**Hand-over note after the visit to the spraying contractors**

They treat rice, vegetables and orchards too wet or steep for a tractor. They want a battery-electric crop-spraying quadcopter drone that two people can work from a van. We would sell 4,000 a year.

What they need:
- 20 L of spray (20 kg) per flight, and 0.12 h in the air from one battery at full load.
- Their charging trailer handles 48 V packs (54.6 V full). It keeps up if loaded hover draws no more than 6 kW.
- Lift in reserve for gusts: at least half the loaded weight.
- No more than 32 kg empty with its battery, for two people to lift.
- It stands ready to go in a van bay 1.45 m wide. Getting it in and out takes no tools.
- Up to 8 L/min of coarse drops. The pilot must be able to change to finer drops in flight, and the drops must get down into the crop.
- Filling through an 80 mm spout, with trash kept out of the spray system.
- The battery is changed after every flight, with one hand. The tank comes off for rinsing without tools.
- It flies lanes by satellite position, holds its height over the crop, sees obstacles ahead and sends the pilot a picture.
- It works in dust, sun and pesticide, and is hosed down every evening.

Price: the middle of the market. They compare offers, but a machine that stands still in the season costs them more than the difference.

On our side it is the usual set-up for a drone maker: our own assembly, electronics and test hall, and regular suppliers for machining, sheet metal, welding, castings, forgings, profiles, composites, plastics, rubber and printed prototypes. Motors, cells, radars and connectors come from catalogues.

The designer's answer:

**What 6 kW allows**

The brief allows 32 + 20 = 52 kg. I start with 40 inch (1,016 mm) propellers. At 48.5 kg each rotor lifts 119 N. I expect about 120 N for 5.5 N m at 2,200 rpm, so four shafts take 4 × 5.5 × 230 = 5.1 kW. At 85% through motor and controller that is 6.0 kW. At 52 kg it would be about 6.7 kW, so the power limit sets the mass: 28.5 kg empty.

Hover power falls roughly as one over diameter. Thirty-inch propellers would need about 8 kW. Forty-five-inch ones would carry 52 kg on 5.9 kW, but need arms 90 mm longer, and arm stiffness is already the tight point. The model stays at 40 inches.

Full thrust is 210 N a rotor at 2,900 rpm: 840 N against 476 N of weight.

**Into the van: fold the blades, not the arms**

With blades spread the machine is about 2.12 m square. Folding arms would put a hinge where bending is greatest. With fixed arms and both blades of each rotor folded inward, the lamps at the arm ends are outermost, at about 1.27 m. So the arms stay fixed and each blade turns on an 8 mm shoulder bolt between PTFE washers.

A blade of about 0.1 kg with its centre 0.21 m out pulls 0.1 × 0.21 × 304² ≈ 1.9 kN at full speed. On the 8 × 10 mm bore that is 24 MPa. The blades are moulded in fibre-filled nylon, and the clamp plates are forged 6061.

**Liquid in the middle, battery behind**

The load that changes belongs near the centre of lift. The liquid's centre lies about 15 mm ahead of it, so emptying the tank shifts only 20 × 9.81 × 0.015 / 1.10 ≈ 3 N between front and rear rotors. With the tank in the battery's place, 208 mm back, it would be 37 N. The battery sits at the tail, where it lifts straight out, and the nose electronics help to balance it.

**Arms and corners**

At full thrust the arm's root sees 210 N × 0.52 m = 109 N m. An octagonal 6061 tube, 40 mm across flats with a 2 mm wall, has about 48,000 mm⁴, which gives 45 MPa. Carbon tubes would save about 0.7 kg in all, but cost more and dislike the slots, pegs and clamping. The flats keep the arm from turning in its clamp.

Four extruded beams, 24 × 50 mm, form the centre square. At each corner two die-cast half-flanges grip the tube and lie on the beam ends, with screws and 6 mm spring pins. One beam section and one flange pair serve all corners.

**Rotor drive**

The direct-drive motor is rated 6 N m and peaks at 11, against 5.5 in hover and 9.5 at full thrust. A gearbox would add wear and mass for nothing. Two 6002 bearings carry the shaft, and 210 N is under 4% of one bearing's dynamic rating. Base and bell are die-cast, with their seats turned to hold the 0.5 mm air gap. Each controller sits on its arm under a finned casting, in the downwash.

**Drops without changing tips**

Pressure nozzles tie drop size to flow and need other tips for other drops. A spinning disc separates the two: pump speed sets the dose, disc speed the drop size. One 66 mm disc hangs under each rear rotor, so the downwash carries the drops.

At 4 L/min and 5,000 rpm a disc needs 0.067 kg/s × 524 × 0.033² = 0.038 N m, against 0.05 rated. At 16,000 rpm the rated torque passes only 1.6 L/min.

The disc is tilted 18° from level. Spray thrown towards the aircraft then passes about 50 mm below the feet. A level disc, 87 mm above the ground line, would throw it at the landing legs.

**Pumps that touch nothing but a tube**

Gear or diaphragm pumps put seals and valves in pesticide. In a peristaltic pump only the tube is wetted, and turns measure the dose. A 9.6 mm bore on a 26.6 mm radius holds 12.1 ml a turn. I reckon on 10.5 after the rollers' share, so two pumps at 480 rpm give 10 L/min. Both ride on the tank and come off with it.

**A tank that hangs through the frame**

Wide shoulders rest on six rubber pads on the beams, and a narrow well drops between them. Shoulders hold about 15 L, the well 5, and the neck, vent boss and step about 1. Blow moulding would thin the shoulders' far corners. Rotational moulding in HDPE keeps the 3 mm wall, and its tools suit 4,000 a year. The filler is milled to 102 mm for a 100 mm strainer basket, which passes the spout. A key on each flank snaps into an acetal guide.

**Battery**

Thirteen cells give 48 V and 54.6 V full. At 20 Ah that is 960 Wh, and 6 kW for 0.12 h takes 720. The cells stand in an extruded core inside a perforated shell. The pack slides down onto a floating socket, so plug and guides need not agree exactly. Two catches release at about 40 N together.

An electronic switch can fail closed, so a main fuse on the same board stands between it and the cells' plus. At about 1 mΩ a cell, a short draws 54.6 / 0.013 = 4,200 A, and the fuse breaks 10 kA. At a drained pack's 13 × 3.3 = 43 V it must still carry 6,000 / 43 ≈ 140 A steadily and 4 × 9.5 × 304 / 0.85 / 43 ≈ 316 A in bursts. It is therefore rated 250 A, and 320 A for 30 s. The plug and socket carry only 300 A for 30 s, too little for that burst: before release the controllers must cap the total at 300 A, or a larger pair must go in.

**Processes and bought parts**

At 4,000 aircraft, and 16,000 of most arm pieces, moulds and dies pay. Brackets, mounts and covers are moulded with draft and even walls. The motors' bases and bells, the controllers' cases and the tail frame are die-cast. The landing hoops are bent 25 × 2 mm tube. Motors, cells, radars, camera, antennas, connectors, the main fuse, valves and fittings are bought.

**Leads and hoses**

Hover takes 125 A, or 31 A an arm, through 6 mm² leads. Those for the front arms pass through ducts under the side beams, and all of them run on inside the arms. Spray hoses follow the rear arms. At the nose hub the 5 V plug has a fifth, empty way, so it cannot enter a 24 V socket. Gaskets and glands close the housings.

**Assembly and service**

Beams and lower flanges come first, then tail, nose, socket and antennas. The arms are laid in, then their leads, while the corners are open, and the upper flanges close them. Hoops, motor pods, atomizers and controller boards follow, then tank, propellers and battery. To rinse the tank, the user unplugs one cable, releases two push-in hoses and pulls up.

**Check against the brief**

- 20 L: met, about 21 L to the brim.
- 0.12 h: to be tested. Hover alone takes 75% of the charge.
- 6 kW: to be tested in loaded hover. The rotors alone come to 6.0 by calculation, with no margin. Pumps and discs add up to 0.3 kW while spraying, but after 1.6 L, or 12 s, the lighter aircraft has made up for it: 6.0 × (46.9 / 48.5)^1.5 + 0.3 = 6.0 kW, and falling. The trailer replaces a whole flight's charge, so those seconds do not hold it up.
- Lift reserve of half: met by calculation, 77%.
- 32 kg: met, 28.5.
- 1.45 m bay, no tools: met, 1.27 m.
- 8 L/min of coarse drops: the flow is met by calculation, 10. The drop size isn't shown, and has to be measured over the discs' speed range.
- Finer drops in flight: the discs' speed can be commanded, to be tested. The finest drops get only 3.2 L/min in all.
- Drops into the crop: to be tested.
- 80 mm spout and trash: met, the 50 mesh basket is 83 mm wide inside at its narrowest.
- One-hand battery change: to be tested. Weight and catches take 66 + 40 = 106 N, and the plug's contacts add their own grip.
- Tank off without tools: met. Its sump has no drain, so it must be tipped out.
- Lanes, height, obstacles, picture: equipment fitted, to be tested.
- Dust, sun, pesticide and hosing: to be tested. The upper motor bearings have only their own lips, and the aluminium feed caps rely on powder coat.
- Few standstills in the season: not shown. The life of pump tubes and bearings, and the time to change an arm, have to be worked out.
- Mid-market price: not costed.

Weak spots of the model as it stands:
- An arm with its pod swings at an estimated 23 Hz, or 1,400 rpm. Empty hover is near 1,690 rpm, so every start passes through it. The controllers cross from 1,200 to 1,600 rpm in 0.3 s, but in flight a gust can also slow a rotor to that speed. A rig test must show that the arm outlasts both with a badly balanced propeller. That proof is still missing, and it holds up the release.
- The sump clears the ground by only 30 mm. Stubble or stones can strike it, so it needs longer legs or a guard.
- A full tank's floor may sag an estimated 2.3 mm, and the antenna brackets' ribs lie 1.5 mm below it. It would then press on them, so the ribs must be lowered by more than 0.8 mm or the floor stiffened.
- Besides the fuse, the battery's electronic switch is the only main cut-off. Its short-circuit behaviour must be proved.
- A quadcopter cannot stay up on three rotors. When one fails, the flight controller stops the rest within 0.2 s. Until then they can push the empty aircraft 3 × 210 / 28.5 × 0.2 = 4.4 m/s faster. The controller therefore holds it to 10 m/s and to 15 m above the ground. Down a 30° slope, the steepest it may fly over, it then falls for 2.8 s and lands 14.4 × 3.0 = 43 m on. Along the slope that is 43 / cos 30° = 50 m, so the pilot keeps people 60 m clear of the flight path. Within 90 m of the van the limits are 3 m/s and 5 m. There it lands 7.4 × 1.7 = 13 m on, or 15 m along the slope, and everyone, the crew too, stays 20 m clear. They also stay within 30 m of the van, and so 90 - 30 = 60 m from any faster flight. A trial must prove the 0.2 s before release.

design.py (build123d, millimetres) builds the pieces and their assembly, and ends with product, the parts list, where each made piece names the folder of its shop programs. Its other words: bodies: what moves as one, the first standing still; joins: how the copies of a body hold; joints: a tree, each at 0 in the pose drawn; stops: copies that meet at the end of a range; followers: pushed along until they touch; order: each copy with the way it comes from, and how far; show: about six seconds of the product at work; limbs: a latch, tab or flap that bends as part of its piece; carries: the load of its use; yearly: how many are made in a year; spec: the ratings, loads, sizes and flows of such a product; drives: what moves each axis; tools: tool points with their payload; balances: it walks, flies, swims or balances; harnesses: wires and cables with their ends, holds and runs, cut to length. Part 1 of 4:

FILE: design.py
"""Crop-spraying quadcopter: 20 L tank, four 40 inch folding propellers, two rotary atomizers. The nose points to +y."""
import functools
import math

from build123d import *


YEARLY = 4000
DRAFT = 1

# Centre frame
FRAME, FRAME_Z = 132, 235  # middle of the aircraft to each beam's centre line; height of that line
BEAM_W, BEAM_H, BEAM_WALL, BEAM_RIB, BEAM_GAP = 24, 50, 2.5, 7, 30
BEAM_L = 2 * (FRAME - BEAM_GAP)
BEAM_OUT, BEAM_IN = FRAME + BEAM_W / 2, FRAME - BEAM_W / 2
BEAM_TOP, BEAM_FOOT = FRAME_Z + BEAM_H / 2, FRAME_Z - BEAM_H / 2
WING_SCREWS, WING_PIN, WING_L = (42, 68), 55, 76  # from the corner, along each beam
PIN_D, PIN_L = 6, 10  # a spring pin takes each wing's 1.8 kN at full thrust
FLANGE_WALL, FLANGE_L, FLANGE_HALF, FLANGE_GAP = 3, 78, 34, 0.5
FLANGE_H = BEAM_H / 2 + FLANGE_WALL
FLANGE_POSTS = [(u, v) for u in (29, 70) for v in (-27, 27)]
ROOT_PEG, ROOT_GRIP = 48, 0.04  # each half flange squeezes the tube by ROOT_GRIP
NOSE_BOLTS, TAIL_BOLTS = ([(side * x, FRAME_Z + z) for side in (-1, 1) for z in (-12, 12)] for x in (75, 88))  # close to the side walls
STUB_D, STUB_TIP = 11, BEAM_IN + BEAM_WALL + 0.1  # stubs reach through the crossbeams, so that the bolts clamp solid
STUB_HOLES = ((11.4, 5.5), (12.6, 6.6))  # for stub and bolt: one end locates, the other takes up 0.7 of pitch error
CABLE_PORT_X, CABLE_PORT_D, AERIAL_PORT = 58, 18, 10
DUCT_W, DUCT_L, DUCT_H, DUCT_SCREW = 38, 108, 25, 32
BRACKET_SCREW, BRACKET_T = 11, 4.5
BRACKET_SEAT, BRACKET_RECESS = 3, 10.5  # the screws' heads are sunk, clear of the loaded tank
TANK_PAD = 38  # from the middle of the front and side beams to their two pads

# Arms
MOTOR_R, ARM_Z, DIHEDRAL, POD_LEAN = 786, 215, 5, 3  # MOTOR_R on the arm's axis; the leaning motors are 1,560 apart
ARM_TURNS = (45, 135, 225, 315)  # rotors 1 to 4
ARM_AF, ARM_WALL, ARM_IN, ARM_OUT = 40, 2, -584, 46  # the tube's ends, from the motor's axis
CORNER_R = FRAME * math.sqrt(2)
RISE, RUN = math.sin(math.radians(DIHEDRAL)), math.cos(math.radians(DIHEDRAL))
POD_RISE, POD_RUN = math.sin(math.radians(DIHEDRAL - POD_LEAN)), math.cos(math.radians(DIHEDRAL - POD_LEAN))
ESC_X, ESC_L, ESC_W, ESC_SPLIT, ESC_ROOF, ESC_TOP = -123, 138, 56, 38, 43, 52
ESC_SCREWS = [(x, y) for x in (-39, 61) for y in (-19.5, 19.5)]
STRAP_SCREWS = [(x, y) for x in (-28, 20) for y in (-27.5, 27.5)]
WIRE_SLOT, HOSE_SLOT = (-47, 36, 16), (46, 38, 12)  # middle along the controller, length, width
ESC_SUPPLY, ESC_PHASES = [(-20, 5.75), (-20, -5.75)], [(49.5, 11.5 * k) for k in (-1, 0, 1)]  # screw terminals
ESC_TERMINALS, TERMINAL_Z, TERMINAL_HOLE, BUSH_D, INSERT_L = ESC_SUPPLY + ESC_PHASES, 30, 4.3, 8, 6
LUG_T = 1  # a ring terminal
SEAL_T, SEAL_GAP = 1.5, 1.2  # flat EPDM gaskets, free and squeezed
DROP_HOLE = 12
BOARD_T, BOARD_HOLE = 1.6, 3.2

# Motor pods: heights are above the arm's axis
MOUNT_L, MOUNT_W, MOUNT_SPLIT, MOUNT_TOP, MOUNT_FOOT, MOUNT_WALL = 103, 56, -3, 60, -32, 3.2
MOUNT_EARS, EAR_H = [(x, y) for x in (-38, 14) for y in (-34.5, 34.5)], 8
MOUNT_RIBS, CROSS_BOLT = (-14, 36), (36, 4)
MOTOR_SCREWS = [(x, y) for x in (-24, 24) for y in (-16, 16)]
LAMP_W, LAMP_H, LAMP_D, LAMP_Z, LAMP_BACK = 76, 120, 29, 30, 2.5
LAMP_SCREWS = [(x, y) for x in (-32, 32) for y in (-8, 20)]
LAMP_BOARD_SCREWS, LAMP_BOARD_Z = [(0, -27), (0, 27)], 10
LENS_W, LENS_H, LENS_DROP, LENS_SUNK = 39, 68, 2, 7

# Motors: heights are above the mount
BASE_D, BASE_H, STATOR_BORE, STATOR_D, STATOR_Z, STATOR_H = 92, 56, 38, 81, 22, 33
BEARING_BORE, BEARING_D, BEARING_W, BEARING_SEAT = 15, 32, 9, 31.98  # 6002 in an N7 seat
RING_D, RING_BORE, RING_SEAT, RING_TOP, AIR_GAP = 93, 88, 88.14, 60, 0.5
HUB_FOOT, WEB_TOP, HUB_TOP, HUB_D, HUB_BORE, SPIGOT_D = 56.7, 67, 76, 44, 16, 19
COVER_D, COVER_FOOT, COVER_WALL, COVER_SCREW_R = 98.5, 17, 2, 31
CAP_SCREWS, PHASE_X = [(-21.5, 0), (21.5, 0)], -33

# Propellers: about 120 N for 5.5 N m at 2,200 rpm, and 210 N for 9.5 N m at 2,900 rpm
PROP_D, PIVOT, PIVOT_D, PROP_SCREW_R, CONING, BLADE_FOLD = 1016, 36, 8, 16, 2.5, 113.5
CLAMP_T, CLAMP_BOSS, ROOT_T, ROOT_R, WASHER_T = 4.5, 41, 10, 14, 1
CLAMP_H = CLAMP_T + WASHER_T + ROOT_T / 2
BLADE_L = PROP_D / 2 - PIVOT
BLADE = [  # from the pivot: leading edge, trailing edge, pitch angle, thickness
    (6, 12, -12, 0, 6), (32, 15, -21, 12, 5.9), (68, 22, -47, 24, 5.7), (100, 22, -47, 24, 5.3), (170, 21, -43, 20.5, 4.6),
    (260, 17, -36, 16, 3.9), (360, 13, -27, 12.5, 3.2), (440, 9, -20, 10.5, 2.4), (BLADE_L, 2, -17, 9.5, 1.8)]
ROTOR_POSE = ((308, -8), (162, 3), (16, 7), (23, 9))

# Atomizers: z runs up the stalk's neck, which hangs plumb, and x outward along the arm
STALK_D, BULGE_D, BULGE_L, STALK_WALL = 28, 42, 34, 2.2
STALK_FLANGE, STALK_SCREWS = 3, [(-38, 0), (38, 0)]
CONE_RINGS, CONE_OVAL = ((31, -10), (26.5, -21), (22, -32)), 0.8  # the root cone's rings: half length and height; width over length
STALK_KNEE, HEAD_CANT = -72, 15  # below its knee the stalk curves outward from the motor's axis, so that the spray clears the legs
STALK_SEAT = Plane((2.5, 0, 0)).rotated((0, -POD_LEAN, 0))  # the mount's foot
STALK_HEAD = Plane((6, 0, -146)).rotated((0, -POD_LEAN - HEAD_CANT, 0))  # the motor housing's end, where the feed cap sits
LAP_D, LAP_L = 39.6, 4  # the bonded lap between stalk and motor housing
FEED_H, FEED_SCREW_R, FEED_PORT = 11, 17.3, -27
SPINNER_SCREWS = [(0, -9.5), (0, 9.5)]
DISC_D, DISC_Z, VALVE_STEM, VALVE_NECK, VALVE_L, VALVE_SPLAY = 66, -20, 12, 8, 110, -6  # DISC_Z: from the housing's end

# Landing hoops: the right one, from the tail to the front arm root
LEG_D, LEG_WALL, LEG_BEND, FOOT_D, TRACK = 25, 2, 56, 33, 460
LEG_REAR, LEG_FRONT = -297, 285
HOOP = [(73, LEG_REAR, 304), (197, LEG_REAR, 118), (TRACK / 2, LEG_REAR, FOOT_D / 2), (TRACK / 2, LEG_FRONT, FOOT_D / 2),
        (170, LEG_FRONT, 136), (154, 172, FRAME_Z - FLANGE_H)]
LEG_SCREWS, LEG_SHORT, SLEEVE_L, SLEEVE_D, SLEEVE_WALL, SLEEVE_BOLT, LEG_PLATE_T = (11, 39), 32, 72, 30, 2.3, 54, 6
LEG_PLATE_SCREWS = FLANGE_POSTS[:3]
FOOT_SCREW = (33, 6)

# Tail and battery
TAIL_HALF, TAIL_Y, TAIL_FOOT, TAIL_TOP, TAIL_WALL, TAIL_RIB_X = 101.5, -274, 212, 262, 3, 55
SOCKET_W, SOCKET_D, SOCKET_TOP, SOCKET_FOOT = 96, 62, 266, 218
SOCKET_Y = TAIL_Y - SOCKET_D / 2
SOCKET_EARS = [(x, z) for x in (-TAIL_RIB_X, TAIL_RIB_X) for z in (226, 252)]
SOCKET_SCREWS, COVER_SCREWS = [(-36, 0), (36, 0)], [(x, y) for x in (-42, 42) for y in (-25, 25)]
BUS_L, BUS_W, BUS_T, BUS_Y, BUS_Z = 52, 21, 4, 13, 238
BUS_LUGS = [(x, y) for x in (-19, 19) for y in (-5, 5)]
PLUG_W, PLUG_D, SOCKET_FLOAT, SOCKET_FLANGE, GUIDE_PINS = 52, 28, 2, SOCKET_TOP - 4.4, [(-21, 0), (21, 0)]
PACK_Y, PACK_W, PACK_D, PACK_FOOT, PACK_RIM, PACK_LID, PACK_STEP, PACK_TOP = -208, 180, 108, 78, 268, 272, 310, 352
SHELL_T, SHELL_R, PACK_WALL = 1, 4, 3
SHELL_VENTS, VENT_PITCH = ((31, 8, 8, 110), (51, 6, 6, 133), (70, 11, 6, 141)), 15.5  # x, width, height, lowest row
PACK_FLOOR = PACK_FOOT + PACK_WALL
PACK_PORTS = [(81, 45), (-81, 45), (-81, -45), (81, -45)]
CELLS, CELL_T, CELL_W, CELL_H, TAB_X, TAB_W = 13, 6.5, 148, 184, 35, 30
CELL_ROWS, TAB_SLOT = [(CELLS // 2 - k) * CELL_T for k in range(CELLS)], 1.2  # from the pack's plus to its minus; the main fuse leads from the plus to the switch
CORE_W, CORE_D, CORE_WALL = 155, 100, 2.2
BMS_Z, BMS_SCREWS = 284, [(x, y) for x in (-62, 62) for y in (-42, 42)] + [(-32, -112), (32, -112)]
PLUG_Y = SOCKET_Y - PACK_Y
GAUGE_W, GAUGE_H, GAUGE_Y, GAUGE_Z = 66, 15, -104, 323
HANDLE_SCREW, BUTTON_Y = 64, -76
CHARGE_LIGHTS, PIPE_D = [(12 * k - 20, -113) for k in range(4)], 3
GUIDE_SCREWS, TAIL_TIE = (226, 252), (-248, 219)

# Tank
TANK_WALL, TANK_FOOT, TANK_SEAT, TANK_TOP, WELL_R = 3, 52, 268, 426, 26
WELL_HALF, WELL_REAR, WELL_FRONT = 98, -100, 30
TANK_HALF, TANK_REAR, TANK_FRONT, TANK_CORNER = 183, -128, 196, 90
SHOULDER_R, BELLY_R, TANK_BLEND, NECK_BLEND = 80, 18, 5, 3  # the upper and the lower edge of the shoulders; inside corners
STEP_Y, STEP_R, STEP_DRAFT = -138, 10, 4  # the moulded step that runs down from the vent boss and flares toward the frame
STEP = [(-134, 294, 16), (172, 294, 16), (138, 352, 30), (138, 406, 22), (-100, 406, 44), (-100, 352, 30)]
NECK_Y, NECK_D, NECK_STEP, MOUTH_D, NECK_TOP, NECK_PITCH, CAP_D, CAP_H = -35, 116, 478, 113, 500, 5, 124, 22
VENT_X, VENT_BOSS_D, VENT_TOP, VENT_R, VENT_RAMP = 82, 78, 457, 15, 50
SUMP_D, SUMP_FOOT = 40, 30
OUTLET_Z, SENSOR_X, TANK_PORT, FILLER_D = 94, 34, 17, 102
KEY_W, KEY_PROUD, KEY_FOOT, KEY_TOP, KEY_R, TANK_PLAY = 26, 8, 222, 248, 5, 1.5  # a key on each flank, on the mould's parting
CARRIER_SCREWS = [(x, z) for x in (-52, 52) for z in (140, 200)]

# Pumps
PUMP_X, PUMP_Y, PUMP_Z, CARRIER_T = 66, 75, 112, 3
TRACK_R, PUMP_WALL, PUMP_L, PUMP_NECK, PUMP_MID = 34, 3, 38, 40, 21.3
PUMP_TUBE_D, PUMP_TUBE_BORE, ROLLER_D, ROLLER_L, ROLLER_R = 14.4, 9.6, 16, 22, 21.7  # the tube's two walls are squeezed by 14%
LOOP_R, LOOP_TOP = 26.6, 46
PUMP_COVER_SCREWS, GEAR_SCREW_R = [(-28, -28), (28, -28), (0, 35)], 17.5
PAYLOAD_HUB_Z, PAYLOAD_HUB_SCREWS = 196, [(-34, 0), (34, 0)]

# Nose
NOSE_HALF, NOSE_TIP_HALF, NOSE_KNEE, NOSE_Y, NOSE_RIM, NOSE_WALL = 90, 56, 222, 385, 258, 2.5
HOOD_SCREWS = [(-84.6, 149.4), (84.6, 149.4), (-51.6, 379.6), (51.6, 379.6)]
HUB_Y, HUB_SCREWS = 222, [(x, y) for x in (-50, 50) for y in (-22, 22)]
FC_Y, FC_SCREWS = 308, [(x, y) for x in (-29, 29) for y in (-41, 41)]
NOSE_BOARD_Z, NOSE_PORTS = 222, [(-18, 168), (18, 168), (64, 262)]
FC_Z, DAMPER_D, DAMPER_H = 226, 8, 8
RADAR_SCREWS, RADAR_Z, RADAR_PORT = [(x, z) for x in (-30, 30) for z in (226, 246)], 230, (0, 246)
TERRAIN_Y, VIDEO_Y, BELLY_SCREWS = 262, 326, [(-46, 0), (46, 0)]

# Antenna posts
POST_X, POST_TOP, POST_FOOT, POST_D, POST_TIP, POST_EAR = 259, 376, 161, 42, 18, 24

# Sockets on the boards, and the nets on their pins
ESC_SOCKETS = {"J3": (-58, 0), "J4": (33, 18), "J5": (33, -17)}
HUB_SOCKETS = {"J1": (17, -18), "J2": (-20, -21), "J3": (41, -21), "J4": (-41, -21), "J5": (-31, -21), "J6": (31, -21), "J7": (0, 21), "J8": (-36, 21), "J9": (36, 21)}
FC_SOCKETS = {"J1": (0, -37), "J2": (13, -30), "J3": (-19, -30)}
PAYLOAD_SOCKETS = {"J1": (17, 8), "J2": (-20, -12), "J3": (20, -12), "J4": (0, -12)}
LAMP_SOCKET, BUTTON_SOCKET, BLADES_X, BLADE_STUD = (0, 3), (-60, -24), (-14, 14), 6
PHASES, CAN_PINS = ("U", "V", "W"), ("GND", "CANH", "CANL")
BUS_PINS, PAYLOAD_PINS, FLIGHT_PINS, RADAR_PINS = ((rail, *CAN_PINS) for rail in ("VBAT", "VPAY", "+5V", "+24V"))
HUB_FLIGHT_PINS = (*FLIGHT_PINS, None)  # a fifth, empty way makes the 5 V plug too wide for the 24 V sockets
LAMP_PINS, ATOMIZER_PINS, LEVEL_PINS, BUTTON_PINS = ("+12V", "LAMP"), ("VDISC", "GND", "DISC"), ("+5V", "GND", "LEVEL"), ("BUTTON", "WAKE")
PUMP_PINS = [("VPAY", "GND", f"PUMP{k}", f"TACHO{k}") for k in (1, 2)]

# Planes whose sketches lie in (x, z) and (y, z); FRONT's normal is -y, SIDE's +x
FRONT, SIDE = Plane.XZ, Plane.YZ
SLOPE = Plane((0, 0, 0), x_dir=(0, 1, 0), z_dir=(POD_RUN, 0, POD_RISE))  # the arm tube, seen from its pod


# ---------------------------------------------------------------- sketches and features

def rect(w, h, r=0, x=0, y=0):
    return [(x - w / 2, y - h / 2, r), (x + w / 2, y - h / 2, r), (x + w / 2, y + h / 2, r), (x - w / 2, y + h / 2, r)]


def both(half):
    """An outline from its half at +x."""
    return [*half, *((-p[0], *p[1:]) for p in reversed(half))]


def ring(radius, count, start=0):
    return [(radius * math.cos(a), radius * math.sin(a)) for a in (math.radians(start + 360 * k / count) for k in range(count))]


def polygon(flats, sides, r=0):
    return [(*p, r) for p in ring(flats / 2 / math.cos(math.pi / sides), sides, 90 + 180 / sides)]


def outline(points, inset=0):
    """A face through corners (x, y) or (x, y, radius), its edges moved inward by inset."""
    spots = [Vector(*p[:2]) for p in points]
    hand = math.copysign(1, sum(a.cross(b).Z for a, b in zip(spots, spots[1:] + spots[:1])))
    corners = []
    for k, p in enumerate(spots):
        a, b = (p - spots[k - 1]).normalized(), (spots[(k + 1) % len(spots)] - p).normalized()
        turn = math.atan2(a.cross(b).Z, a.dot(b))
        p = p + Vector(0, 0, hand).cross(a + b).normalized() * (inset / math.cos(turn / 2))
        r = max(points[k][2] - inset * hand * math.copysign(1, turn), 0.2) if any(points[k][2:]) else 0
        reach = r * math.tan(abs(turn) / 2)
        corners.append([p - a * reach, p + (b - a).normalized() * (r / math.cos(turn / 2) - r), p + b * reach] if r else [p])
    edges = []
    for here, there in zip(corners, corners[1:] + corners[:1]):
        edges += [Edge.make_three_point_arc(*here)] if len(here) > 1 else []
        edges += [Edge.make_line(here[-1], there[0])] if (there[0] - here[-1]).length > 1e-6 else []
    return Face(Wire(edges))


def prism(points, z0, z1, draft=DRAFT, on=Plane.XY, inset=0):
    """An outline drawn at z0 and extruded to z1, narrowing by draft."""
    solid = Solid.extrude(outline(points, inset).moved(Pos(0, 0, z0)), (0, 0, z1 - z0))
    if draft:
        walls = [f for f in solid.faces() if abs(f.normal_at().Z) < 0.5]
        solid = solid.draft(walls, Plane((0, 0, z0), z_dir=(0, 0, z1 - z0)), draft)
    return solid.moved(on.location)


def rod(spot, d, z0, z1, draft=0, on=Plane.XY):
    foot, length = Plane((*spot, z0), x_dir=(0.6, 0.8, 0), z_dir=(0, 0, z1 - z0)), abs(z1 - z0)
    tip = d / 2 - length * math.tan(math.radians(draft))
    return (Solid.make_cone(d / 2, tip, length, foot) if draft else Solid.make_cylinder(d / 2, length, foot)).moved(on.location)


def spun(profile, on=Plane.XY):
    """A profile of (radius, z) or (radius, z, fillet) revolved about z."""
    return Solid.revolve(outline(profile).moved(FRONT.location), 360, Axis.Z).moved(on.location * Rot(0, 0, 11))


def tiers(levels, on=Plane.XY):
    """A ruled loft through (z, outline, inset)."""
    return Solid.make_loft([outline(p, inset).outer_wire().moved(on.location * Pos(0, 0, z)) for z, p, inset in levels], ruled=True)


def pad(points, z0, z1, draft=DRAFT, on=Plane.XY, inset=0):
    add(prism(points, z0, z1, draft, on, inset))


def pocket(points, z0, z1, draft=DRAFT, on=Plane.XY, inset=0):
    add(prism(points, z0, z1, draft, on, inset), mode=Mode.SUBTRACT)


def trim(points, z0, z1, draft=DRAFT, on=Plane.XY):
    add(prism(points, z0, z1, draft, on), mode=Mode.INTERSECT)


def bosses(spots, d, z0, z1, draft=DRAFT, on=Plane.XY):
    add([rod(spot, d, z0, z1, draft, on) for spot in spots])


def holes(spots, d, z0, z1, draft=0, on=Plane.XY):
    add([rod(spot, d, z0, z1, draft, on) for spot in spots], mode=Mode.SUBTRACT)


def pilots(spots, screw_d, z0, z1):
    """Cored holes for thread-forming screws."""
    holes(spots, 0.84 * screw_d, z0, z1, 0.6)


def turned(profile, on=Plane.XY, mode=Mode.ADD):
    add(spun(profile, on), mode=mode)


def hollow(room, *kept):
    """Takes room out of the piece, but leaves the ribs and bosses that stand in it."""
    for solid in kept:
        room = Compound(room.cut(solid).solids())
    add(room.solids(), mode=Mode.SUBTRACT)


def lean(height, draft=DRAFT):
    return height * math.tan(math.radians(draft))


def at(x=0, y=0, z=0):
    return Plane((x, y, z))


AXIS = [(0, 0)]


def arm_seat(on, start, end, rim, way, grip=0):
    """The room for the arm tube in one half of a clamp: it bears on three flats and is eased at the two upright ones."""
    half = ARM_AF / 2 - grip
    flat = half * math.tan(math.pi / 8)
    section = both([(flat, -half), (half + 2, 2 - flat), (half + 2, flat - 2), (flat, half)])
    return (prism(section, start, end, 0, on) & prism(rect(2000, ARM_AF + 0.8), rim - way, rim + 40 * way)).solid()


def gasket(plan, inset, width, posts=(), post_d=0):
    """A flat ring on a housing's rim, with an eye round each post that stands in it."""
    with BuildPart() as piece:
        pad(plan, 0, SEAL_T, 0, inset=inset)
        hollow(prism(plan, 0, SEAL_T, 0, inset=inset + width), *(rod(spot, post_d + 5, -1, 2) for spot in posts))
        if posts:
            holes(posts, post_d, 0, SEAL_T)
    return piece.part


def gland(notch, wall, rim, bores):
    """Fills a notch in a housing's wall up to its rim and closes round each lead; the flange lies inside, below z = 0."""
    depth = max((y for _, y, *_ in notch), key=lambda y: abs(y - rim)) - rim
    with BuildPart() as piece:
        pad(notch, 0, wall, 0)
        pad(notch, -1.2, 0, 0, inset=-1.2)
        trim(rect(100, 2 * abs(depth), 0, 0, rim + depth), -2, wall, 0)
        for spots, d in bores:
            holes(spots, d, -2, wall)
    return piece.part


def d_section(d, flat):
    """A shaft's section with a flat at +y, as a face."""
    x = math.sqrt(d * d / 4 - flat * flat)
    return Face(Wire([Edge.make_three_point_arc((-x, flat), (0, -d / 2), (x, flat)), Edge.make_line((x, flat), (-x, flat))]))


# ---------------------------------------------------------------- centre frame

BEAM_SECTION = rect(BEAM_W, BEAM_H, 2)
BEAM_ROOM = both([(x, side * y, 1) for side in (-1, 1) for x, y in
                  [(4.5, BEAM_H / 2 - BEAM_RIB), (6, BEAM_H / 2 - BEAM_WALL), (BEAM_W / 2 - BEAM_WALL, BEAM_H / 2 - BEAM_WALL)][::-side]])
BEAM_TAPS = [side * (FRAME - s) for side in (-1, 1) for s in WING_SCREWS]
BEAM_PINS = [side * (FRAME - WING_PIN) for side in (-1, 1)]
TANK_GUIDE_SCREWS = [(x, y) for x in (-22, 22) for y in (-13, 13)]


def beam():
    """The extrusion of all four beams, along x, with its outer face at +y."""
    with BuildPart() as piece:
        pad(BEAM_SECTION, -BEAM_L / 2, BEAM_L / 2, 0, SIDE)
        pocket(BEAM_ROOM, -BEAM_L, BEAM_L, 0, SIDE)
        holes([(x, 0) for x in BEAM_TAPS], 5, -BEAM_H, BEAM_H)
        holes([(x, 0) for x in BEAM_PINS], PIN_D, -BEAM_H, BEAM_H)
    return piece.part


def crossbeam(bolts):
    with BuildPart() as piece:
        add(beam())
        for x, z in bolts:
            stub, bolt = STUB_HOLES[x > 0]
            holes([(x, z - FRAME_Z)], stub, -BEAM_W, 0, on=FRONT)
            holes([(x, z - FRAME_Z)], bolt, 0, BEAM_W, on=FRONT)
    return piece.part


def make_rear_crossbeam():
    return crossbeam(TAIL_BOLTS)


def make_front_crossbeam():
    with BuildPart() as piece:
        add(crossbeam(NOSE_BOLTS))
        holes([(-CABLE_PORT_X, 0), (CABLE_PORT_X, 0)], CABLE_PORT_D, -BEAM_W, 0, on=FRONT)
    return piece.part


def make_side_beam():
    """Drilled alike at both ends, so that it serves on either side."""
    with BuildPart() as piece:
        add(beam())
        for end in (-1, 1):
            holes([(end * BRACKET_SCREW, 0)], 5, 0, BEAM_H)
            holes([(end * DUCT_SCREW, 0)], 4, -BEAM_H, 0)
            holes([(end * NECK_Y + x, z) for x, z in TANK_GUIDE_SCREWS], 2.5, 0, BEAM_W, on=FRONT)
        holes(AXIS, AERIAL_PORT, -BEAM_W, 0, on=FRONT)
    return piece.part


def on_beam(along, across, side=1):
    """A spot on one of the two beams, in a corner's coordinates, whose x runs along the arm."""
    return (across - along) / math.sqrt(2), side * (across + along) / math.sqrt(2)


ROOT = Plane((MOTOR_R - CORNER_R, 0, ARM_Z + MOTOR_R * RISE / RUN - FRAME_Z), x_dir=(0, 1, 0), z_dir=(RUN, 0, RISE))
FLANGE_SIDE = [(FLANGE_L, FLANGE_HALF, 6), (FLANGE_HALF - (BEAM_GAP - 0.5) * math.sqrt(2), FLANGE_HALF, 6), (*on_beam(BEAM_GAP - 0.5, -BEAM_W / 2), 5)]
FLANGE_PLAN = [*FLANGE_SIDE, *((u, -v, r) for u, v, r in reversed(FLANGE_SIDE))]
FLANGE_PINS = [on_beam(WING_PIN, 0, side) for side in (-1, 1)]


def beam_beds(way):
    """The room for the two beams' ends in a half flange."""
    return [prism([on_beam(s, t, side) for s, t in ((BEAM_GAP - 1.3, -10), (120, -10), (120, 10), (BEAM_GAP - 1.3, 10))], way * BEAM_H / 2, 0, -DRAFT) for side in (-1, 1)]


def half_flange(way, cast):
    """A ribbed tray that grips half of the arm's root and lies on the ends of two beams; way is 1 above, -1 below."""
    rim, floor, skin = way * FLANGE_GAP, way * BEAM_H / 2, way * FLANGE_H
    with BuildPart() as piece:
        pad(FLANGE_PLAN, rim, skin, 1.5)
        for side in (-1, 1):
            pad([(*on_beam(s, t, side), r) for s, t, r in ((20, -10, 0), (WING_L, -10, 5), (WING_L, 10, 5), (20, 10, 0))], floor, skin, 3)
        hollow(prism(FLANGE_PLAN, rim, floor, 1.5, inset=FLANGE_WALL),
               *(rod(spot, 12.4, skin, 0, 1.5) for spot in FLANGE_POSTS),
               *(prism(rect(10, 11, 0, u + 6, v), skin, 0, 1.5) for u, v in FLANGE_POSTS[2:]),
               *(prism(rect(4.4, 90, 0, u), skin, 0, 1.5) for u in (FLANGE_POSTS[0][0], ROOT_PEG)))
        add([arm_seat(ROOT, ARM_IN, 0, rim, way, ROOT_GRIP), *beam_beds(way)], mode=Mode.SUBTRACT)
        holes([on_beam(s, 0, side) for s in WING_SCREWS for side in (-1, 1)], 5.9, floor, skin, 3)
        if not cast:
            holes(FLANGE_PINS, PIN_D, floor, skin)
        for side in (-1, 1):  # cable ways into the beams
            across = Plane((0, 0, 0), x_dir=on_beam(0, 1, side), z_dir=on_beam(1, 0, side))
            up = way * across.y_dir.Z
            pocket(both([(6.5, -up), (5.5, 10 * up, 2)]), 20, BEAM_GAP + 5, 0, across)
    return piece.part


def make_upper_flange(cast=False):
    with BuildPart() as piece:
        add(half_flange(1, cast))
        holes(FLANGE_POSTS, 6.5, 0, FLANGE_H, DRAFT)
    return piece.part


def make_lower_flange(cast=False):
    with BuildPart() as piece:
        add(half_flange(-1, cast))
        bosses([(ROOT_PEG, 0)], 7.6, -BEAM_H / 2, -15.5, 2)  # keys the arm tube
        pocket(rect(36, 34, 14, -3), -BEAM_H / 2, -FLANGE_H, 3)  # cable window
        if cast:
            holes(FLANGE_POSTS, 3.8, 0, -FLANGE_H, DRAFT)
        else:
            holes(FLANGE_POSTS, 5, 0, -FLANGE_H)
    return piece.part


DUCT_ROOM = both([(DUCT_W / 2 - 2, 0), (DUCT_W / 2 - 3, 2 - DUCT_H, 3)])


def make_cable_duct():
    posts = [(0, -DUCT_SCREW), (0, DUCT_SCREW)]
    with BuildPart() as piece:
        pad(both([(DUCT_W / 2, 0), (DUCT_W / 2 - 1, -DUCT_H, 5)]), -DUCT_L, DUCT_L, 0, FRONT)
        hollow(prism(DUCT_ROOM, -DUCT_L, DUCT_L, 0, FRONT),
               *(rod(spot, 8.4, -DUCT_H, 1, 0.6) for spot in posts))
        trim(rect(2 * DUCT_W, DUCT_L), 0, -DUCT_H, 3)
        holes(posts, 4.9, -DUCT_H, 0, 0.6)
    return piece.part


CATCH_RAMP = 35  # the catches of tank and battery let go under a firm pull
TANK_LEAF, TANK_LEAF_Z = rect(16, 46), BEAM_IN - WELL_HALF - KEY_PROUD - TANK_PLAY
UNDER_LEAF = rect(22, 50, 0, 0, 5.5)


def make_tank_guide():
    """y runs up, z from the beam to the tank. The tank's key drops between the cheeks, and the leaf snaps over it; 40 N a side pull it free."""
    depth, face, top = BEAM_IN - WELL_HALF - TANK_PLAY, TANK_LEAF_Z, KEY_TOP - FRAME_Z + 0.05
    with BuildPart() as piece:
        pad(rect(40, 2.8, 0, 0, -21.6), 0, face)
        for x, _ in TANK_GUIDE_SCREWS[::2]:
            cheek = rect(2 * (abs(x) - KEY_W / 2 - TANK_PLAY), 46, 3, x)
            pad(cheek, 0, depth)
            hollow(prism(cheek, depth, 2.5, inset=2.4), prism(rect(80, 2.4), 0, depth + 1))
        pocket([(12, depth + 0.5), (24, depth - 7), (24, depth + 0.5)], -40, 40, 0, SIDE)
        pad(TANK_LEAF, 0, face)
        pocket(UNDER_LEAF, 0, face - 2.5)
        hook = prism([(top - lean(5.5, CATCH_RAMP), face - 0.5), (top, face + 5), (top + 1, face + 5), (22.5, face - 0.5)], -20, 20, 0, SIDE)
        add([(hook & prism(rect(2.6, 100, 0, x), face - 1, face + 6)).solid() for x in (-5.5, 0, 5.5)])
        holes(TANK_GUIDE_SCREWS, 2.9, 0, 3)
    return piece.part


# ---------------------------------------------------------------- antenna posts: the origin is on the post's axis, level with the beam's top

POST_SCREWS = [(0, -POST_EAR), (0, POST_EAR)]
POST_PLATE = both([(7, -POST_EAR - 5, 4), (POST_D / 2 + 1, -12, 10), (POST_D / 2 + 1, 12, 10), (7, POST_EAR + 5, 4)])


def make_antenna_bracket():
    root = FRAME - POST_X
    screws = [(root, -BRACKET_SCREW), (root, BRACKET_SCREW)]
    with BuildPart() as piece:
        pad([*POST_PLATE[:5], (-18, 16, 6), (root - 11, 27, 4), (root - 11, -27, 4), (-18, -16, 6), POST_PLATE[7]], 0, BRACKET_T, 2)
        for y in (-13, 0, 13):
            web = prism([(root + 14, 3), (-24, 3), (-25, 20, 2), (root + 62, 20, 10), (root + 38, 6.5, 10), (root + 17, 6.5, 2)], -20, 20, 0, FRONT)  # low under the tank
            add(web & prism(rect(400, 3, 0, 0, y), 2, 22))
        holes(screws, 5.6, 0, BRACKET_T, DRAFT)
        holes(screws, BRACKET_RECESS, BRACKET_T, BRACKET_SEAT, DRAFT)
        holes(POST_SCREWS, 3.4, 0, BRACKET_T, DRAFT)
        holes(AXIS, 10.5, 0, BRACKET_T, DRAFT)
    return piece.part


def make_upper_radome():
    r, tip, top = POST_D / 2, POST_TIP / 2, POST_TOP - BEAM_TOP - BRACKET_T
    with BuildPart() as piece:
        turned([(0, 0), (r, 0), (r - 1.5, 54, 6), (tip + 0.6, 76, 6), (tip, top, 3), (0, top)])
        pad(rect(8, 2 * POST_EAR + 8, 3.9), 0, 11)
        turned([(0, 0), (r - 2, 0), (r - 3.5, 53.5, 4), (tip - 1.4, 75.5, 8), (tip - 2, top - 2, 1), (0, top - 2)], mode=Mode.SUBTRACT)
        holes(POST_SCREWS, 2.3, 0, 9)
    return piece.part


RADOME_NOTCH = both([(3.5, 1), (2.5, -20, 2)])


def make_lower_radome():
    r, tip, foot = POST_D / 2, POST_TIP / 2, POST_FOOT - BEAM_TOP
    with BuildPart() as piece:
        turned([(0, 0), (r, 0), (r - 0.8, -26, 5), (tip, -33, 3), (tip - 1.2, foot, 3), (0, foot)])
        pad(rect(9, 2 * POST_EAR + 9, 4.4), 0, -2.5)
        turned([(0, 0), (r - 2, 0), (r - 2.8, -24.8, 3), (tip - 2, -31.8, 5), (tip - 3.2, foot + 2, 1), (0, foot + 2)], mode=Mode.SUBTRACT)
        pocket(RADOME_NOTCH, -r - 1, -12, 0, SIDE)  # the lead's way out
        holes(POST_SCREWS, 3.3, 0, -2.5)
    return piece.part


# ---------------------------------------------------------------- landing gear

STRUT = Plane(HOOP[0], x_dir=Vector(HOOP[1]) - Vector(HOOP[0]), z_dir=(0, -1, 0))
KNEE_WAY = (Vector(HOOP[4]) - Vector(HOOP[5])).normalized()
SLEEVE = Plane(HOOP[5], x_dir=KNEE_WAY.cross(Vector(0, 0, 1)), z_dir=KNEE_WAY)
HOOP_PATH = [*map(Vector, HOOP[:5]), SLEEVE.origin + KNEE_WAY * LEG_SHORT]


def make_right_hoop():
    with BuildPart() as piece:
        with BuildLine():
            FilletPolyline(*HOOP_PATH, radius=LEG_BEND)
        with BuildSketch(Plane(HOOP[0], z_dir=STRUT.x_dir)):
            Circle(LEG_D / 2)
            Circle(LEG_D / 2 - LEG_WALL, mode=Mode.SUBTRACT)
        sweep()
        holes([(s, 0) for s in LEG_SCREWS], 5.5, -LEG_D, LEG_D, on=STRUT)
        holes(AXIS, 5.5, -LEG_D, LEG_D, on=Plane(SLEEVE.origin + KNEE_WAY * SLEEVE_BOLT, z_dir=SLEEVE.x_dir))
    return piece.part


def make_left_hoop():
    with BuildPart() as piece:
        add(make_right_hoop())
        mirror(about=Plane.YZ, mode=Mode.REPLACE)
    return piece.part


def make_leg_sleeve():
    """Mitred to stand on the leg plate; z runs down the leg."""
    with BuildPart() as piece:
        bosses(AXIS, SLEEVE_D, -SLEEVE_L, SLEEVE_L, 0)
        holes(AXIS, SLEEVE_D - 2 * SLEEVE_WALL, -SLEEVE_L, SLEEVE_L)
        split(bisect_by=Plane((0, 0, -LEG_PLATE_T / KNEE_WAY.Z), z_dir=(0, -SLEEVE.y_dir.Z, -KNEE_WAY.Z)))
        holes([(0, SLEEVE_BOLT)], 5.5, -SLEEVE_D, SLEEVE_D, on=SIDE)
    return piece.part


LEG_PLATE = [(21, -35, 7), (78, -35, 7), (78, 39, 12), (45, 39, 10), (21, 34, 7)]


def make_leg_plate():
    with BuildPart() as piece:
        pad(LEG_PLATE, 0, LEG_PLATE_T, 0)
        holes(LEG_PLATE_SCREWS, 6, 0, LEG_PLATE_T)
    return piece.part


def make_leg_cap():
    """A saddle under the two screws of a rear leg; x runs down the leg."""
    r, spots = LEG_D / 2, [(s, 0) for s in LEG_SCREWS]
    with BuildPart() as piece:
        turned([(0, -7), (r + 3, -7, 6), (r + 3, 54), (0, 54)], SIDE)
        bosses(spots, 12.5, 4, r + 4, 3)
        turned([(0, -5), (r, -3.5, 1), (r, 60), (0, 60)], SIDE, Mode.SUBTRACT)
        trim(rect(104, 60), 1, 20, 3)
        holes(spots, 5.7, r - 1, r + 4, DRAFT)
    return piece.part


def elbow(d, bore=0):
    """The upper half of a bar or tube on the line of a hoop's corner, about the centre of the bend."""
    corner, run = LEG_BEND * math.sqrt(2), 60
    with BuildPart() as bar:
        with BuildLine():
            FilletPolyline((corner - run, -run), (corner, 0), (corner - run, run), radius=LEG_BEND)
        with BuildSketch(Plane((corner - run, -run, 0), x_dir=(0, 0, -1), z_dir=(1, 1, 0))):
            Circle(d / 2)
            if bore:
                Circle(bore / 2, mode=Mode.SUBTRACT)
            Rectangle(d, 2 * d, align=(Align.MIN, Align.CENTER), mode=Mode.SUBTRACT)
        sweep()
    return bar.part


def make_foot_half():
    x, y = FOOT_SCREW
    with BuildPart() as piece:
        add(elbow(FOOT_D, LEG_D))
        pad([(27, -13, 3), (34, -24), (40, -13), (42, 0), (40, 13), (34, 24), (27, 13, 3)], 0, 3)
        bosses([(x, y)], 8.6, 3, 11)
        trim([(4, 10), (4, -10), (80, -86), (80, 86)], -1, 20, 10)
        holes([(x, y)], 2.8, 0, 11)
        holes([(x, -y)], 3.9, 0, 3)
    return piece.part


# ---------------------------------------------------------------- arm: x runs outward, 0 at the motor's axis

ARM_SECTION, ARM_ROOM = polygon(ARM_AF, 8, 3), polygon(ARM_AF - 2 * ARM_WALL, 8, 1)
PEG_X = round((CORNER_R + ROOT_PEG - MOTOR_R - (ARM_AF - ARM_WALL) / 2 * RISE) / RUN, 1)
CROSS_HOLE = (round(CROSS_BOLT[0] * POD_RUN + CROSS_BOLT[1] * POD_RISE, 1), round(CROSS_BOLT[1] * POD_RUN - CROSS_BOLT[0] * POD_RISE, 1))
WIRE_LANE, HOSE_LANE, SIGNAL_LANE = 5, -9, (11.5, 6)  # in the root grommet
POWER_LEAD, SIGNAL_LEAD, LAMP_LEAD = 5.5, 2.9, 2.2


def make_arm_tube():
    with BuildPart() as piece:
        pad(ARM_SECTION, ARM_IN, ARM_OUT, 0, SIDE)
        pocket(ARM_ROOM, ARM_IN, ARM_OUT, 0, SIDE)
        for (x, length, width), way in ((WIRE_SLOT, 1), (HOSE_SLOT, -1)):
            pocket(rect(length, width, width / 2, ESC_X + x), 0, way * ARM_AF, 0)
        holes(AXIS, DROP_HOLE, -ARM_AF, ARM_AF)
        holes([(PEG_X, 0)], 7.6, -ARM_AF, 0)
        holes([CROSS_HOLE], 5.3, -ARM_AF, ARM_AF, on=FRONT)
    return piece.part


def make_arm_grommet():
    """Plugs the tube's inner end; z runs into the tube."""
    with BuildPart() as piece:
        pad(polygon(ARM_AF - 1, 8, 3), -2, 0, 0)
        pad(ARM_ROOM, 0, 5, 2, inset=-0.2)
        holes([(0, WIRE_LANE)], 11, -2, 5)
        holes([(0, HOSE_LANE)], 8, -2, 5)
        holes([SIGNAL_LANE], SIGNAL_LEAD, -2, 5)
    return piece.part


# ---------------------------------------------------------------- speed controller: the origin is on the tube's axis

ESC_PLAN = [(x, y, r) for y, x, r in both([(14, -ESC_L / 2, 6), (ESC_W / 2, -44, 8), (ESC_W / 2, ESC_L / 2, 7)])]
ESC_RIM, ESC_WALL = lean(ESC_SPLIT - 1), 2.2
ESC_CHIN = rect(60, 80, 0, -72)
ESC_NOTCH, ESC_GLAND_X = both([(17.5, ESC_SPLIT + 1), (16.5, 24, 3)]), ESC_L / 2 - ESC_RIM - ESC_WALL - 0.3
PHASE_BORES, LAMP_BORE, SPINNER_BORE, SPINNER_LEAD = [(y, 32.5) for _, y in ESC_PHASES], (6, 27), (-6, 27), 3.4
WIRE_WAY = rect(WIRE_SLOT[1], WIRE_SLOT[2], WIRE_SLOT[2] / 2, WIRE_SLOT[0])
ESC_DECK, SLOT_GLAND_T, POWER_SLANT, SIGNAL_BORE = ARM_AF / 2 + 2.5, 2.5, 38, (-56, 0)
POWER_BORES = [Plane((-48, y, SLOT_GLAND_T / 2)).rotated((0, POWER_SLANT, 0)) for y in (3.5, -3.5)]


def make_esc_saddle():
    deck = ESC_DECK
    with BuildPart() as piece:
        pad(ESC_PLAN, 1, ESC_SPLIT)
        pocket(ESC_CHIN, 0, 15, 3)  # its nose stands clear of the tube's sides
        bosses(STRAP_SCREWS, 8.4, 1, 16)
        hollow(prism(ESC_PLAN, 1, ARM_AF / 2, inset=2.5), *(prism(rect(2.4, 70, 0, x), deck, 0) for x in (-16, 8, 35, 58)),
               *(rod(spot, 8.4, deck, 0, 0.6) for spot in STRAP_SCREWS))
        add(arm_seat(SIDE, -ESC_L, ESC_L, 1, 1), mode=Mode.SUBTRACT)
        hollow(prism(ESC_PLAN, ESC_SPLIT, deck, inset=ESC_RIM + ESC_WALL), *(rod(spot, 7, deck - 1, ESC_SPLIT + 1, DRAFT) for spot in ESC_SCREWS))
        bosses(ESC_TERMINALS, 10.6, deck, TERMINAL_Z)
        for row, way in ((ESC_SUPPLY, -1), (ESC_PHASES, 1)):  # barriers between the lugs
            for (x, a), (_, b) in zip(row, row[1:]):
                pad(rect(11, 1.8, 0.6, x + way, (a + b) / 2), deck, ESC_SPLIT - 3, 0.6)
        holes(ESC_TERMINALS, 5, TERMINAL_Z, deck)
        pad(WIRE_WAY, ARM_AF / 2, ARM_AF / 2 - ARM_WALL - 0.5, inset=0.2)  # this lip keeps the leads off the edge of the tube's slot
        pocket(WIRE_WAY, ARM_AF / 2 - ARM_WALL - 0.5, deck, inset=1.5)
        pocket(ESC_NOTCH, ESC_L / 2 - 4, ESC_L, 0, SIDE)  # phase, lamp and atomizer leads
        pilots(ESC_SCREWS, 2.9, ESC_SPLIT, ESC_SPLIT - 13)
        pilots(STRAP_SCREWS, 3.5, 1, 13.5)
    return piece.part


def make_esc_gland():
    return gland(ESC_NOTCH, 3, ESC_SPLIT, ((PHASE_BORES, 5.3), ([LAMP_BORE], 2.8), ([SPINNER_BORE], SPINNER_LEAD)))


def make_slot_gland():
    """Bonded on the saddle's deck, it shuts the slot to the arm tube and closes round the supply and signal leads."""
    with BuildPart() as piece:
        pad(WIRE_WAY, 0, SLOT_GLAND_T, inset=-0.5)
        for bore in POWER_BORES:
            holes(AXIS, POWER_LEAD, -6, 6, on=bore)
        holes([SIGNAL_BORE], SIGNAL_LEAD, 0, SLOT_GLAND_T)
    return piece.part


def make_esc_gasket():
    return gasket(ESC_PLAN, ESC_RIM, 2)


STRAP_RIM, STRAP_EAR = 0.7, -3.3  # the ears close on the saddle after 0.3 of squeeze


def make_esc_strap():
    half = ARM_AF / 2 + 2.5
    flat = half * math.tan(math.pi / 8)
    with BuildPart() as piece:
        pad(both([(flat, -half, 3), (half + 0.2, -flat, 3), (half + 0.5, STRAP_RIM)]), -ESC_L, ESC_L, 0, SIDE)
        trim(rect(110, 80, 0, 13), STRAP_RIM, -30, 3)
        for x in {x for x, _ in STRAP_SCREWS}:
            pad(rect(14, 65, 4, x), STRAP_RIM, STRAP_EAR)
        add(arm_seat(SIDE, -ESC_L, ESC_L, STRAP_RIM, -1), mode=Mode.SUBTRACT)
        pocket(rect(HOSE_SLOT[1] - 2, HOSE_SLOT[2] - 1, 5, HOSE_SLOT[0]), -ARM_AF / 2, -half)
        holes(STRAP_SCREWS, 4, STRAP_RIM, STRAP_EAR, DRAFT)
    return piece.part


def make_esc_case():
    roof, board = ESC_ROOF + 2.5, ESC_SPLIT + BOARD_T
    with BuildPart() as piece:
        pad(ESC_PLAN, ESC_SPLIT + SEAL_GAP, roof, 3, inset=ESC_RIM)
        crest = prism([(-35, roof - 1), (57, roof - 1), (53, ESC_TOP, 3), (-29, ESC_TOP, 3)], -ESC_W, ESC_W, 0, FRONT)
        add([(crest & prism(rect(ESC_L, 2.5, 0, 0, 6 * k), roof - 1, ESC_TOP + 1, 2)).solid() for k in range(-4, 5)])
        hollow(prism(ESC_PLAN, ESC_SPLIT, ESC_ROOF, 3, inset=ESC_RIM + ESC_WALL), *(rod(spot, 7, ESC_ROOF + 1, board, 3) for spot in ESC_SCREWS))
        holes(ESC_SCREWS, 3.7, board, roof, 2)
    return piece.part


def board(plan, screws, leads=(), lead_d=0):
    with BuildPart() as piece:
        pad(plan, 0, BOARD_T, 0)
        holes(screws, BOARD_HOLE, 0, BOARD_T)
        if leads:
            holes(leads, lead_d, 0, BOARD_T)
    return piece.part


ESC_BOARD, LAMP_BOARD = [(x, y, r) for y, x, r in both([(11, -65, 3), (24, -43, 4), (24, 65.5, 4)])], rect(26, 64, 3)


def make_esc_board():
    return board(ESC_BOARD, ESC_SCREWS, ESC_TERMINALS, TERMINAL_HOLE)


THERMAL_PAD, THERMAL_PAD_T = rect(80, 42, 2, 14), 1.5  # squeezed to 1.1 on the transistors; it also insulates the terminal screws


def make_thermal_pad():
    with BuildPart() as piece:
        pad(THERMAL_PAD, 0, THERMAL_PAD_T, 0)
    return piece.part


# ---------------------------------------------------------------- motor pod: z is the motor's axis

MOUNT_PLAN = rect(MOUNT_L, MOUNT_W, 8)
BOLT_FACE, WING_T = MOUNT_W / 2 + 1, 4

def mount_half(rim, skin, draft, *kept):
    way = math.copysign(1, skin)
    with BuildPart() as piece:
        pad(MOUNT_PLAN, rim, skin, draft)
        for x, y in MOUNT_EARS[1::2]:
            pad(rect(11, 2 * y + 11, 5.4, x), rim, rim + way * EAR_H)
        hollow(prism(MOUNT_PLAN, rim, skin - way * MOUNT_WALL, draft, inset=MOUNT_WALL),
               *(prism(rect(3.2, 70, 0, x), skin, rim - way, 0.6) for x in MOUNT_RIBS), *kept)
        holes(MOUNT_EARS, 4.7, rim, rim + way * EAR_H, DRAFT)
        for x, y in MOUNT_EARS:  # each ear's root is cored
            pocket(rect(5, 3, 1, x, math.copysign(MOUNT_W / 2 + 0.5, y)), rim, rim + way * (EAR_H - 3))
    return piece.part


LEAD_WAY = both([(16, 0), (15, 42, 4)])
FLANK_HOLES, FLANK_HOLE_D = [(-28, 42), (28, 42)], 5
DECK_WINDOW = [(-40, -9.5, 3), (-19, -9.5, 2), (-10, -20, 6), (10, -20, 6), (19, -9, 2), (28, -6, 3), (28, 6, 3), (19, 9, 2), (10, 20, 6), (-10, 20, 6),
                (-19, 9.5, 2), (-40, 9.5, 3)]


def make_motor_mount():
    end = MOUNT_L / 2
    with BuildPart() as piece:
        add(mount_half(MOUNT_SPLIT, MOUNT_TOP, DRAFT))
        pad(rect(2 * WING_T, 73, 0, end), MOUNT_SPLIT, MOUNT_TOP - 3)  # the lamp's flange
        pocket(rect(20, 90, 0, end + 10), -10, MOUNT_TOP, 0)
        for side in (-1, 1):
            bosses([CROSS_BOLT], 11.5, side * (MOUNT_W / 2 - 1), side * BOLT_FACE, 5, FRONT)
            for panel in (rect(58, 20, 3, -11, 41), rect(58, 7, 2, -11, 20.5), [(22, 51, 2), (22, 33, 3), (38, 17, 1), (38, 51, 2)]):
                pocket(panel, side * (MOUNT_W / 2), side * (MOUNT_W / 2 - 1.6), 5, FRONT)
            pad(rect(56, 3.2, 1.2, -11, 27.5), side * (MOUNT_W / 2 - 1), side * (MOUNT_W / 2 + 4), 3, FRONT)  # ledge
            holes(FLANK_HOLES, FLANK_HOLE_D, side * MOUNT_W / 2, side * (MOUNT_W / 2 - 5), on=FRONT)
        add(arm_seat(SLOPE, -MOUNT_L, MOUNT_L, MOUNT_SPLIT, 1), mode=Mode.SUBTRACT)
        pocket(LEAD_WAY, -MOUNT_L, -40, 0, SIDE)  # leads come in
        pocket(both([(6, 0), (5, 44, 3)]), -30, MOUNT_L, 0, SIDE)  # and go on to the lamp
        pocket(DECK_WINDOW, MOUNT_TOP, MOUNT_TOP - 9)
        holes(MOTOR_SCREWS, 5.6, MOUNT_TOP, MOUNT_TOP - MOUNT_WALL, DRAFT)
        holes([CROSS_BOLT], 5.3, -MOUNT_W, MOUNT_W, on=FRONT)
        holes([(y, LAMP_Z + z) for y, z in LAMP_SCREWS], 3.3, end - WING_T, end, on=SIDE)
    return piece.part


def make_mount_clamp():
    rim = MOUNT_SPLIT - 0.6
    with BuildPart() as piece:
        add(mount_half(rim, MOUNT_FOOT, 9, *(rod(spot, 9.4, MOUNT_FOOT, MOUNT_FOOT + 12, DRAFT) for spot in STALK_SCREWS)))
        add(arm_seat(SLOPE, -MOUNT_L, MOUNT_L, rim, -1), mode=Mode.SUBTRACT)
        pilots(STALK_SCREWS, 4.2, MOUNT_FOOT + 14, MOUNT_FOOT)
        holes(AXIS, DROP_HOLE, MOUNT_FOOT + MOUNT_WALL, MOUNT_FOOT, DRAFT)
    return piece.part


LAMP_PLAN, LENS_PLAN = rect(LAMP_W, LAMP_H, 13), rect(LENS_W, LENS_H, 14, 0, -LENS_DROP)
LENS_SCOOP = [(y - LENS_DROP, z, r) for y, z, r in both([(LENS_H / 2 + 3, LAMP_D - LENS_SUNK, 3), (LENS_H / 2 + 14, LAMP_D + 5, 0)])]
LAMP_PORT, LAMP_PLUG = rect(12, 12, 3, *LAMP_SOCKET), (0, 2.4)


def make_lamp_back():
    with BuildPart() as piece:
        pad(LAMP_PLAN, 0, LAMP_BACK)
        pad(LAMP_PLAN, LAMP_BACK, LAMP_BACK + 2, 3, inset=2.2)  # the lip that locates the housing
        pocket(LAMP_PLAN, LAMP_BACK + 2, LAMP_BACK, 3, inset=3.8)
        pocket(rect(LAMP_W, 42, 0, 0, 6), LAMP_BACK + 2, LAMP_BACK, 3)
        bosses(LAMP_BOARD_SCREWS, 6.2, LAMP_BACK, LAMP_BOARD_Z)
        holes(LAMP_BOARD_SCREWS, 2.3, LAMP_BOARD_Z, 1.2)
        holes(LAMP_SCREWS, 3.3, 0, LAMP_BACK)
        pocket(LAMP_PORT, LAMP_BACK, 0)
    return piece.part


def make_lamp_gland():
    """Shuts the lamp's back behind the plug, and closes round the lead; its nose lies in the motor mount's notch."""
    with BuildPart() as piece:
        pad(LAMP_PORT, LAMP_BACK, 0)
        bosses([LAMP_PLUG], 9, 0, -1.5, 10)
        pocket(rect(7, 5.6, 1, *LAMP_PLUG), LAMP_BACK, 1, 3)
        holes([LAMP_PLUG], LAMP_LEAD, -1.5, 1)
    return piece.part


def make_lamp_housing():
    face = rect(LAMP_W - 22, LAMP_H - 12, 11)
    with BuildPart() as piece:
        add(tiers([(0, LAMP_PLAN, 0), (LAMP_D - 10, LAMP_PLAN, 0.8), (LAMP_D, face, 0)]))
        fillet([e for e in piece.edges() if e.bounding_box().size.Z < 0.1 and e.center().Z > 1], 4)
        pocket(LENS_SCOOP, -LAMP_W, LAMP_W, 0, SIDE)
        hollow(tiers([(0, LAMP_PLAN, 2), (LAMP_D - 10.8, LAMP_PLAN, 2.8), (LAMP_D - 2, face, 1)]), prism(LENS_SCOOP, -LAMP_W, LAMP_W, 0, SIDE, -2),
               *(prism(rect(10, 6.6, 3.2, x + math.copysign(1.7, x), y), LAMP_D, -1, 0.6) for x, y in LAMP_SCREWS))
        pocket(LENS_PLAN, LAMP_D - LENS_SUNK - 2, LAMP_D, inset=-0.15)
        pilots(LAMP_SCREWS, 2.9, 0, 18.5)
    return piece.part


def make_lamp_lens():
    with BuildPart() as piece:
        pad(LENS_PLAN, -1.6, 0, inset=-2)
        pad(LENS_PLAN, 0, 4.5, 2)
        fillet(piece.edges().group_by(Axis.Z)[-1], 2)
        pocket(LENS_PLAN, -1.6, 2.7, 2, inset=1.8)
    return piece.part


# ---------------------------------------------------------------- motor: z = 0 is the mount's deck

STOCK = 0.5  # left on cast faces that are machined


PHASE_WINDOW = rect(14, 20, 3, PHASE_X)


def make_motor_base(cast=False):
    r, seat, bore, land = BASE_D / 2, STATOR_BORE / 2, BEARING_SEAT / 2, BEARING_D / 2 - 1.3
    if cast:
        post = [(seat + 2.2, 3, 2), (seat + 1.7, STATOR_Z), (seat + STOCK, BASE_H + STOCK), (land - 1.5, BASE_H + STOCK), (land - STOCK, 0)]
    else:
        post = [(seat + 2.2, 3, 2), (seat + 1.7, STATOR_Z), (seat - 0.02, STATOR_Z), (seat - 0.02, BASE_H - 0.6), (seat - 0.62, BASE_H),
                (bore + 0.4, BASE_H), (bore, BASE_H - 0.4), (bore, BASE_H - BEARING_W), (land, BASE_H - BEARING_W),
                (land, BEARING_W), (bore, BEARING_W), (bore, 0.4), (bore + 0.4, 0)]
    with BuildPart() as piece:
        turned([(r, 0), (r - 0.4, 15), (r - 2.4, 15), (r - 3, 3, 1.5), *post])
        bosses(MOTOR_SCREWS, 10.6, 2, 11, 2)
        bosses(CAP_SCREWS, 7.4, 2, 9, 2)
        pocket(PHASE_WINDOW, 3, 0, 3)
        for x, y, w, h in ((35, 0, 9, 19), (0, 35, 26, 8), (0, -35, 26, 8)):  # air inlets
            pocket(rect(w, h, 3, x, y), 3, 0, 3)
        if cast:
            holes(MOTOR_SCREWS, 3.8, 0, 11, 2)
        else:
            holes(MOTOR_SCREWS, 5, 0, 11)
            holes(CAP_SCREWS, 3, 0, 7)
    return piece.part


def make_bearing_cover():
    with BuildPart() as piece:
        pad(both([(8, -18, 8), (26, -3.5, 3), (26, 3.5, 3), (8, 18, 8)]), 0, -2)
        bosses(AXIS, 31, -1, -6.5, 3)
        holes(AXIS, 27, 0, -4.5, 3)
        holes(CAP_SCREWS, 3.4, 0, -2)
    return piece.part


PROP_SCREWS, BELL_SCREWS = ring(PROP_SCREW_R, 4, 45), ring(COVER_SCREW_R, 4, 45)
VENT = [(26, -4.5, 1.5), (38, -9, 2), (38, 9, 2), (26, 4.5, 1.5)]


def make_motor_bell(cast=False):
    # With its shaft and magnet ring it is balanced in two planes to ISO 21940 G 6.3, by epoxy putty under the web and in the ring's mouth; the putty is not drawn
    r, spigot, hub, bore = RING_D / 2, RING_SEAT / 2, HUB_D / 2, HUB_BORE / 2
    if cast:
        rim = [(r + STOCK, RING_TOP + 1.6), (r + STOCK - 0.1, RING_TOP - STOCK), (spigot + STOCK + 0.2, RING_TOP - STOCK), (spigot + STOCK, RING_TOP - 4)]
        nose = [(10, HUB_FOOT), (bore - STOCK, HUB_FOOT), (bore - 1, HUB_TOP + STOCK), (hub - 0.3, HUB_TOP + STOCK)]
    else:
        rim = [(r, RING_TOP + 2), (r, RING_TOP), (spigot, RING_TOP), (spigot, RING_TOP - 3.5), (spigot - 0.5, RING_TOP - 4)]
        nose = [(10, HUB_FOOT), (bore, HUB_FOOT), (bore, HUB_TOP), (hub - 0.3, HUB_TOP)]
    with BuildPart() as piece:
        turned([(hub, WEB_TOP), (r - 6.5, WEB_TOP), *rim, (spigot - 2.8, RING_TOP - 4), (spigot - 3.1, WEB_TOP - 4.8), (r - 7.5, WEB_TOP - 3),
                (hub - 2.8, WEB_TOP - 3, 1), (hub - 3.2, HUB_TOP - 4, 1), (12.4, HUB_TOP - 4, 1), (11.8, HUB_FOOT + 2), *nose])
        bosses(PROP_SCREWS, 9.4, HUB_TOP - 1, WEB_TOP - 2, 2)
        bosses(BELL_SCREWS, 7, WEB_TOP - 1, WEB_TOP - 6, 3)
        for k in range(8):
            pocket(VENT, WEB_TOP - 3, WEB_TOP, 3, Plane.XY.rotated((0, 0, 22.5 + 45 * k)))
        if cast:
            holes(PROP_SCREWS, 3, WEB_TOP - 2, HUB_TOP - 3, 1.5)
        else:
            holes(PROP_SCREWS, 4, WEB_TOP - 2, HUB_TOP)
            holes(BELL_SCREWS, 3, WEB_TOP - 6, WEB_TOP)
    return piece.part


SHAFT = [(0, -3), (7, -3), (7.5, -2.5), (7.5, -1.1), (7.15, -1.1), (7.15, 0), (7.5, 0),  # DIN 471 groove for a 15 mm shaft
         (7.5, HUB_FOOT + 0.3), (HUB_BORE / 2 + 0.02, HUB_FOOT + 1.8), (HUB_BORE / 2 + 0.02, HUB_TOP),
         (SPIGOT_D / 2 - 0.02, HUB_TOP), (SPIGOT_D / 2 - 0.02, HUB_TOP + 3.5), (SPIGOT_D / 2 - 0.52, HUB_TOP + 4), (0, HUB_TOP + 4)]


def make_motor_shaft():
    with BuildPart() as piece:
        turned(SHAFT)
    return piece.part


def make_motor_cover():
    r, top, eye = COVER_D / 2, WEB_TOP + COVER_WALL, HUB_D / 2 + 0.2
    with BuildPart() as piece:
        turned([(r, COVER_FOOT), (r - 0.8, top - 5.5, 4), (r - 7.3, top, 4), (eye + 2.4, top), (eye + 1.6, HUB_TOP - 1), (eye, HUB_TOP - 1),
                (eye + 0.2, WEB_TOP), (r - 8, WEB_TOP, 2), (r - 2.3, top - 6.5, 2), (r - 1.5, COVER_FOOT)])
        for k in range(8):
            pocket(VENT, WEB_TOP, top, 3, Plane.XY.rotated((0, 0, 22.5 + 45 * k)))
        holes(BELL_SCREWS, 3.4, WEB_TOP, top)
    return piece.part
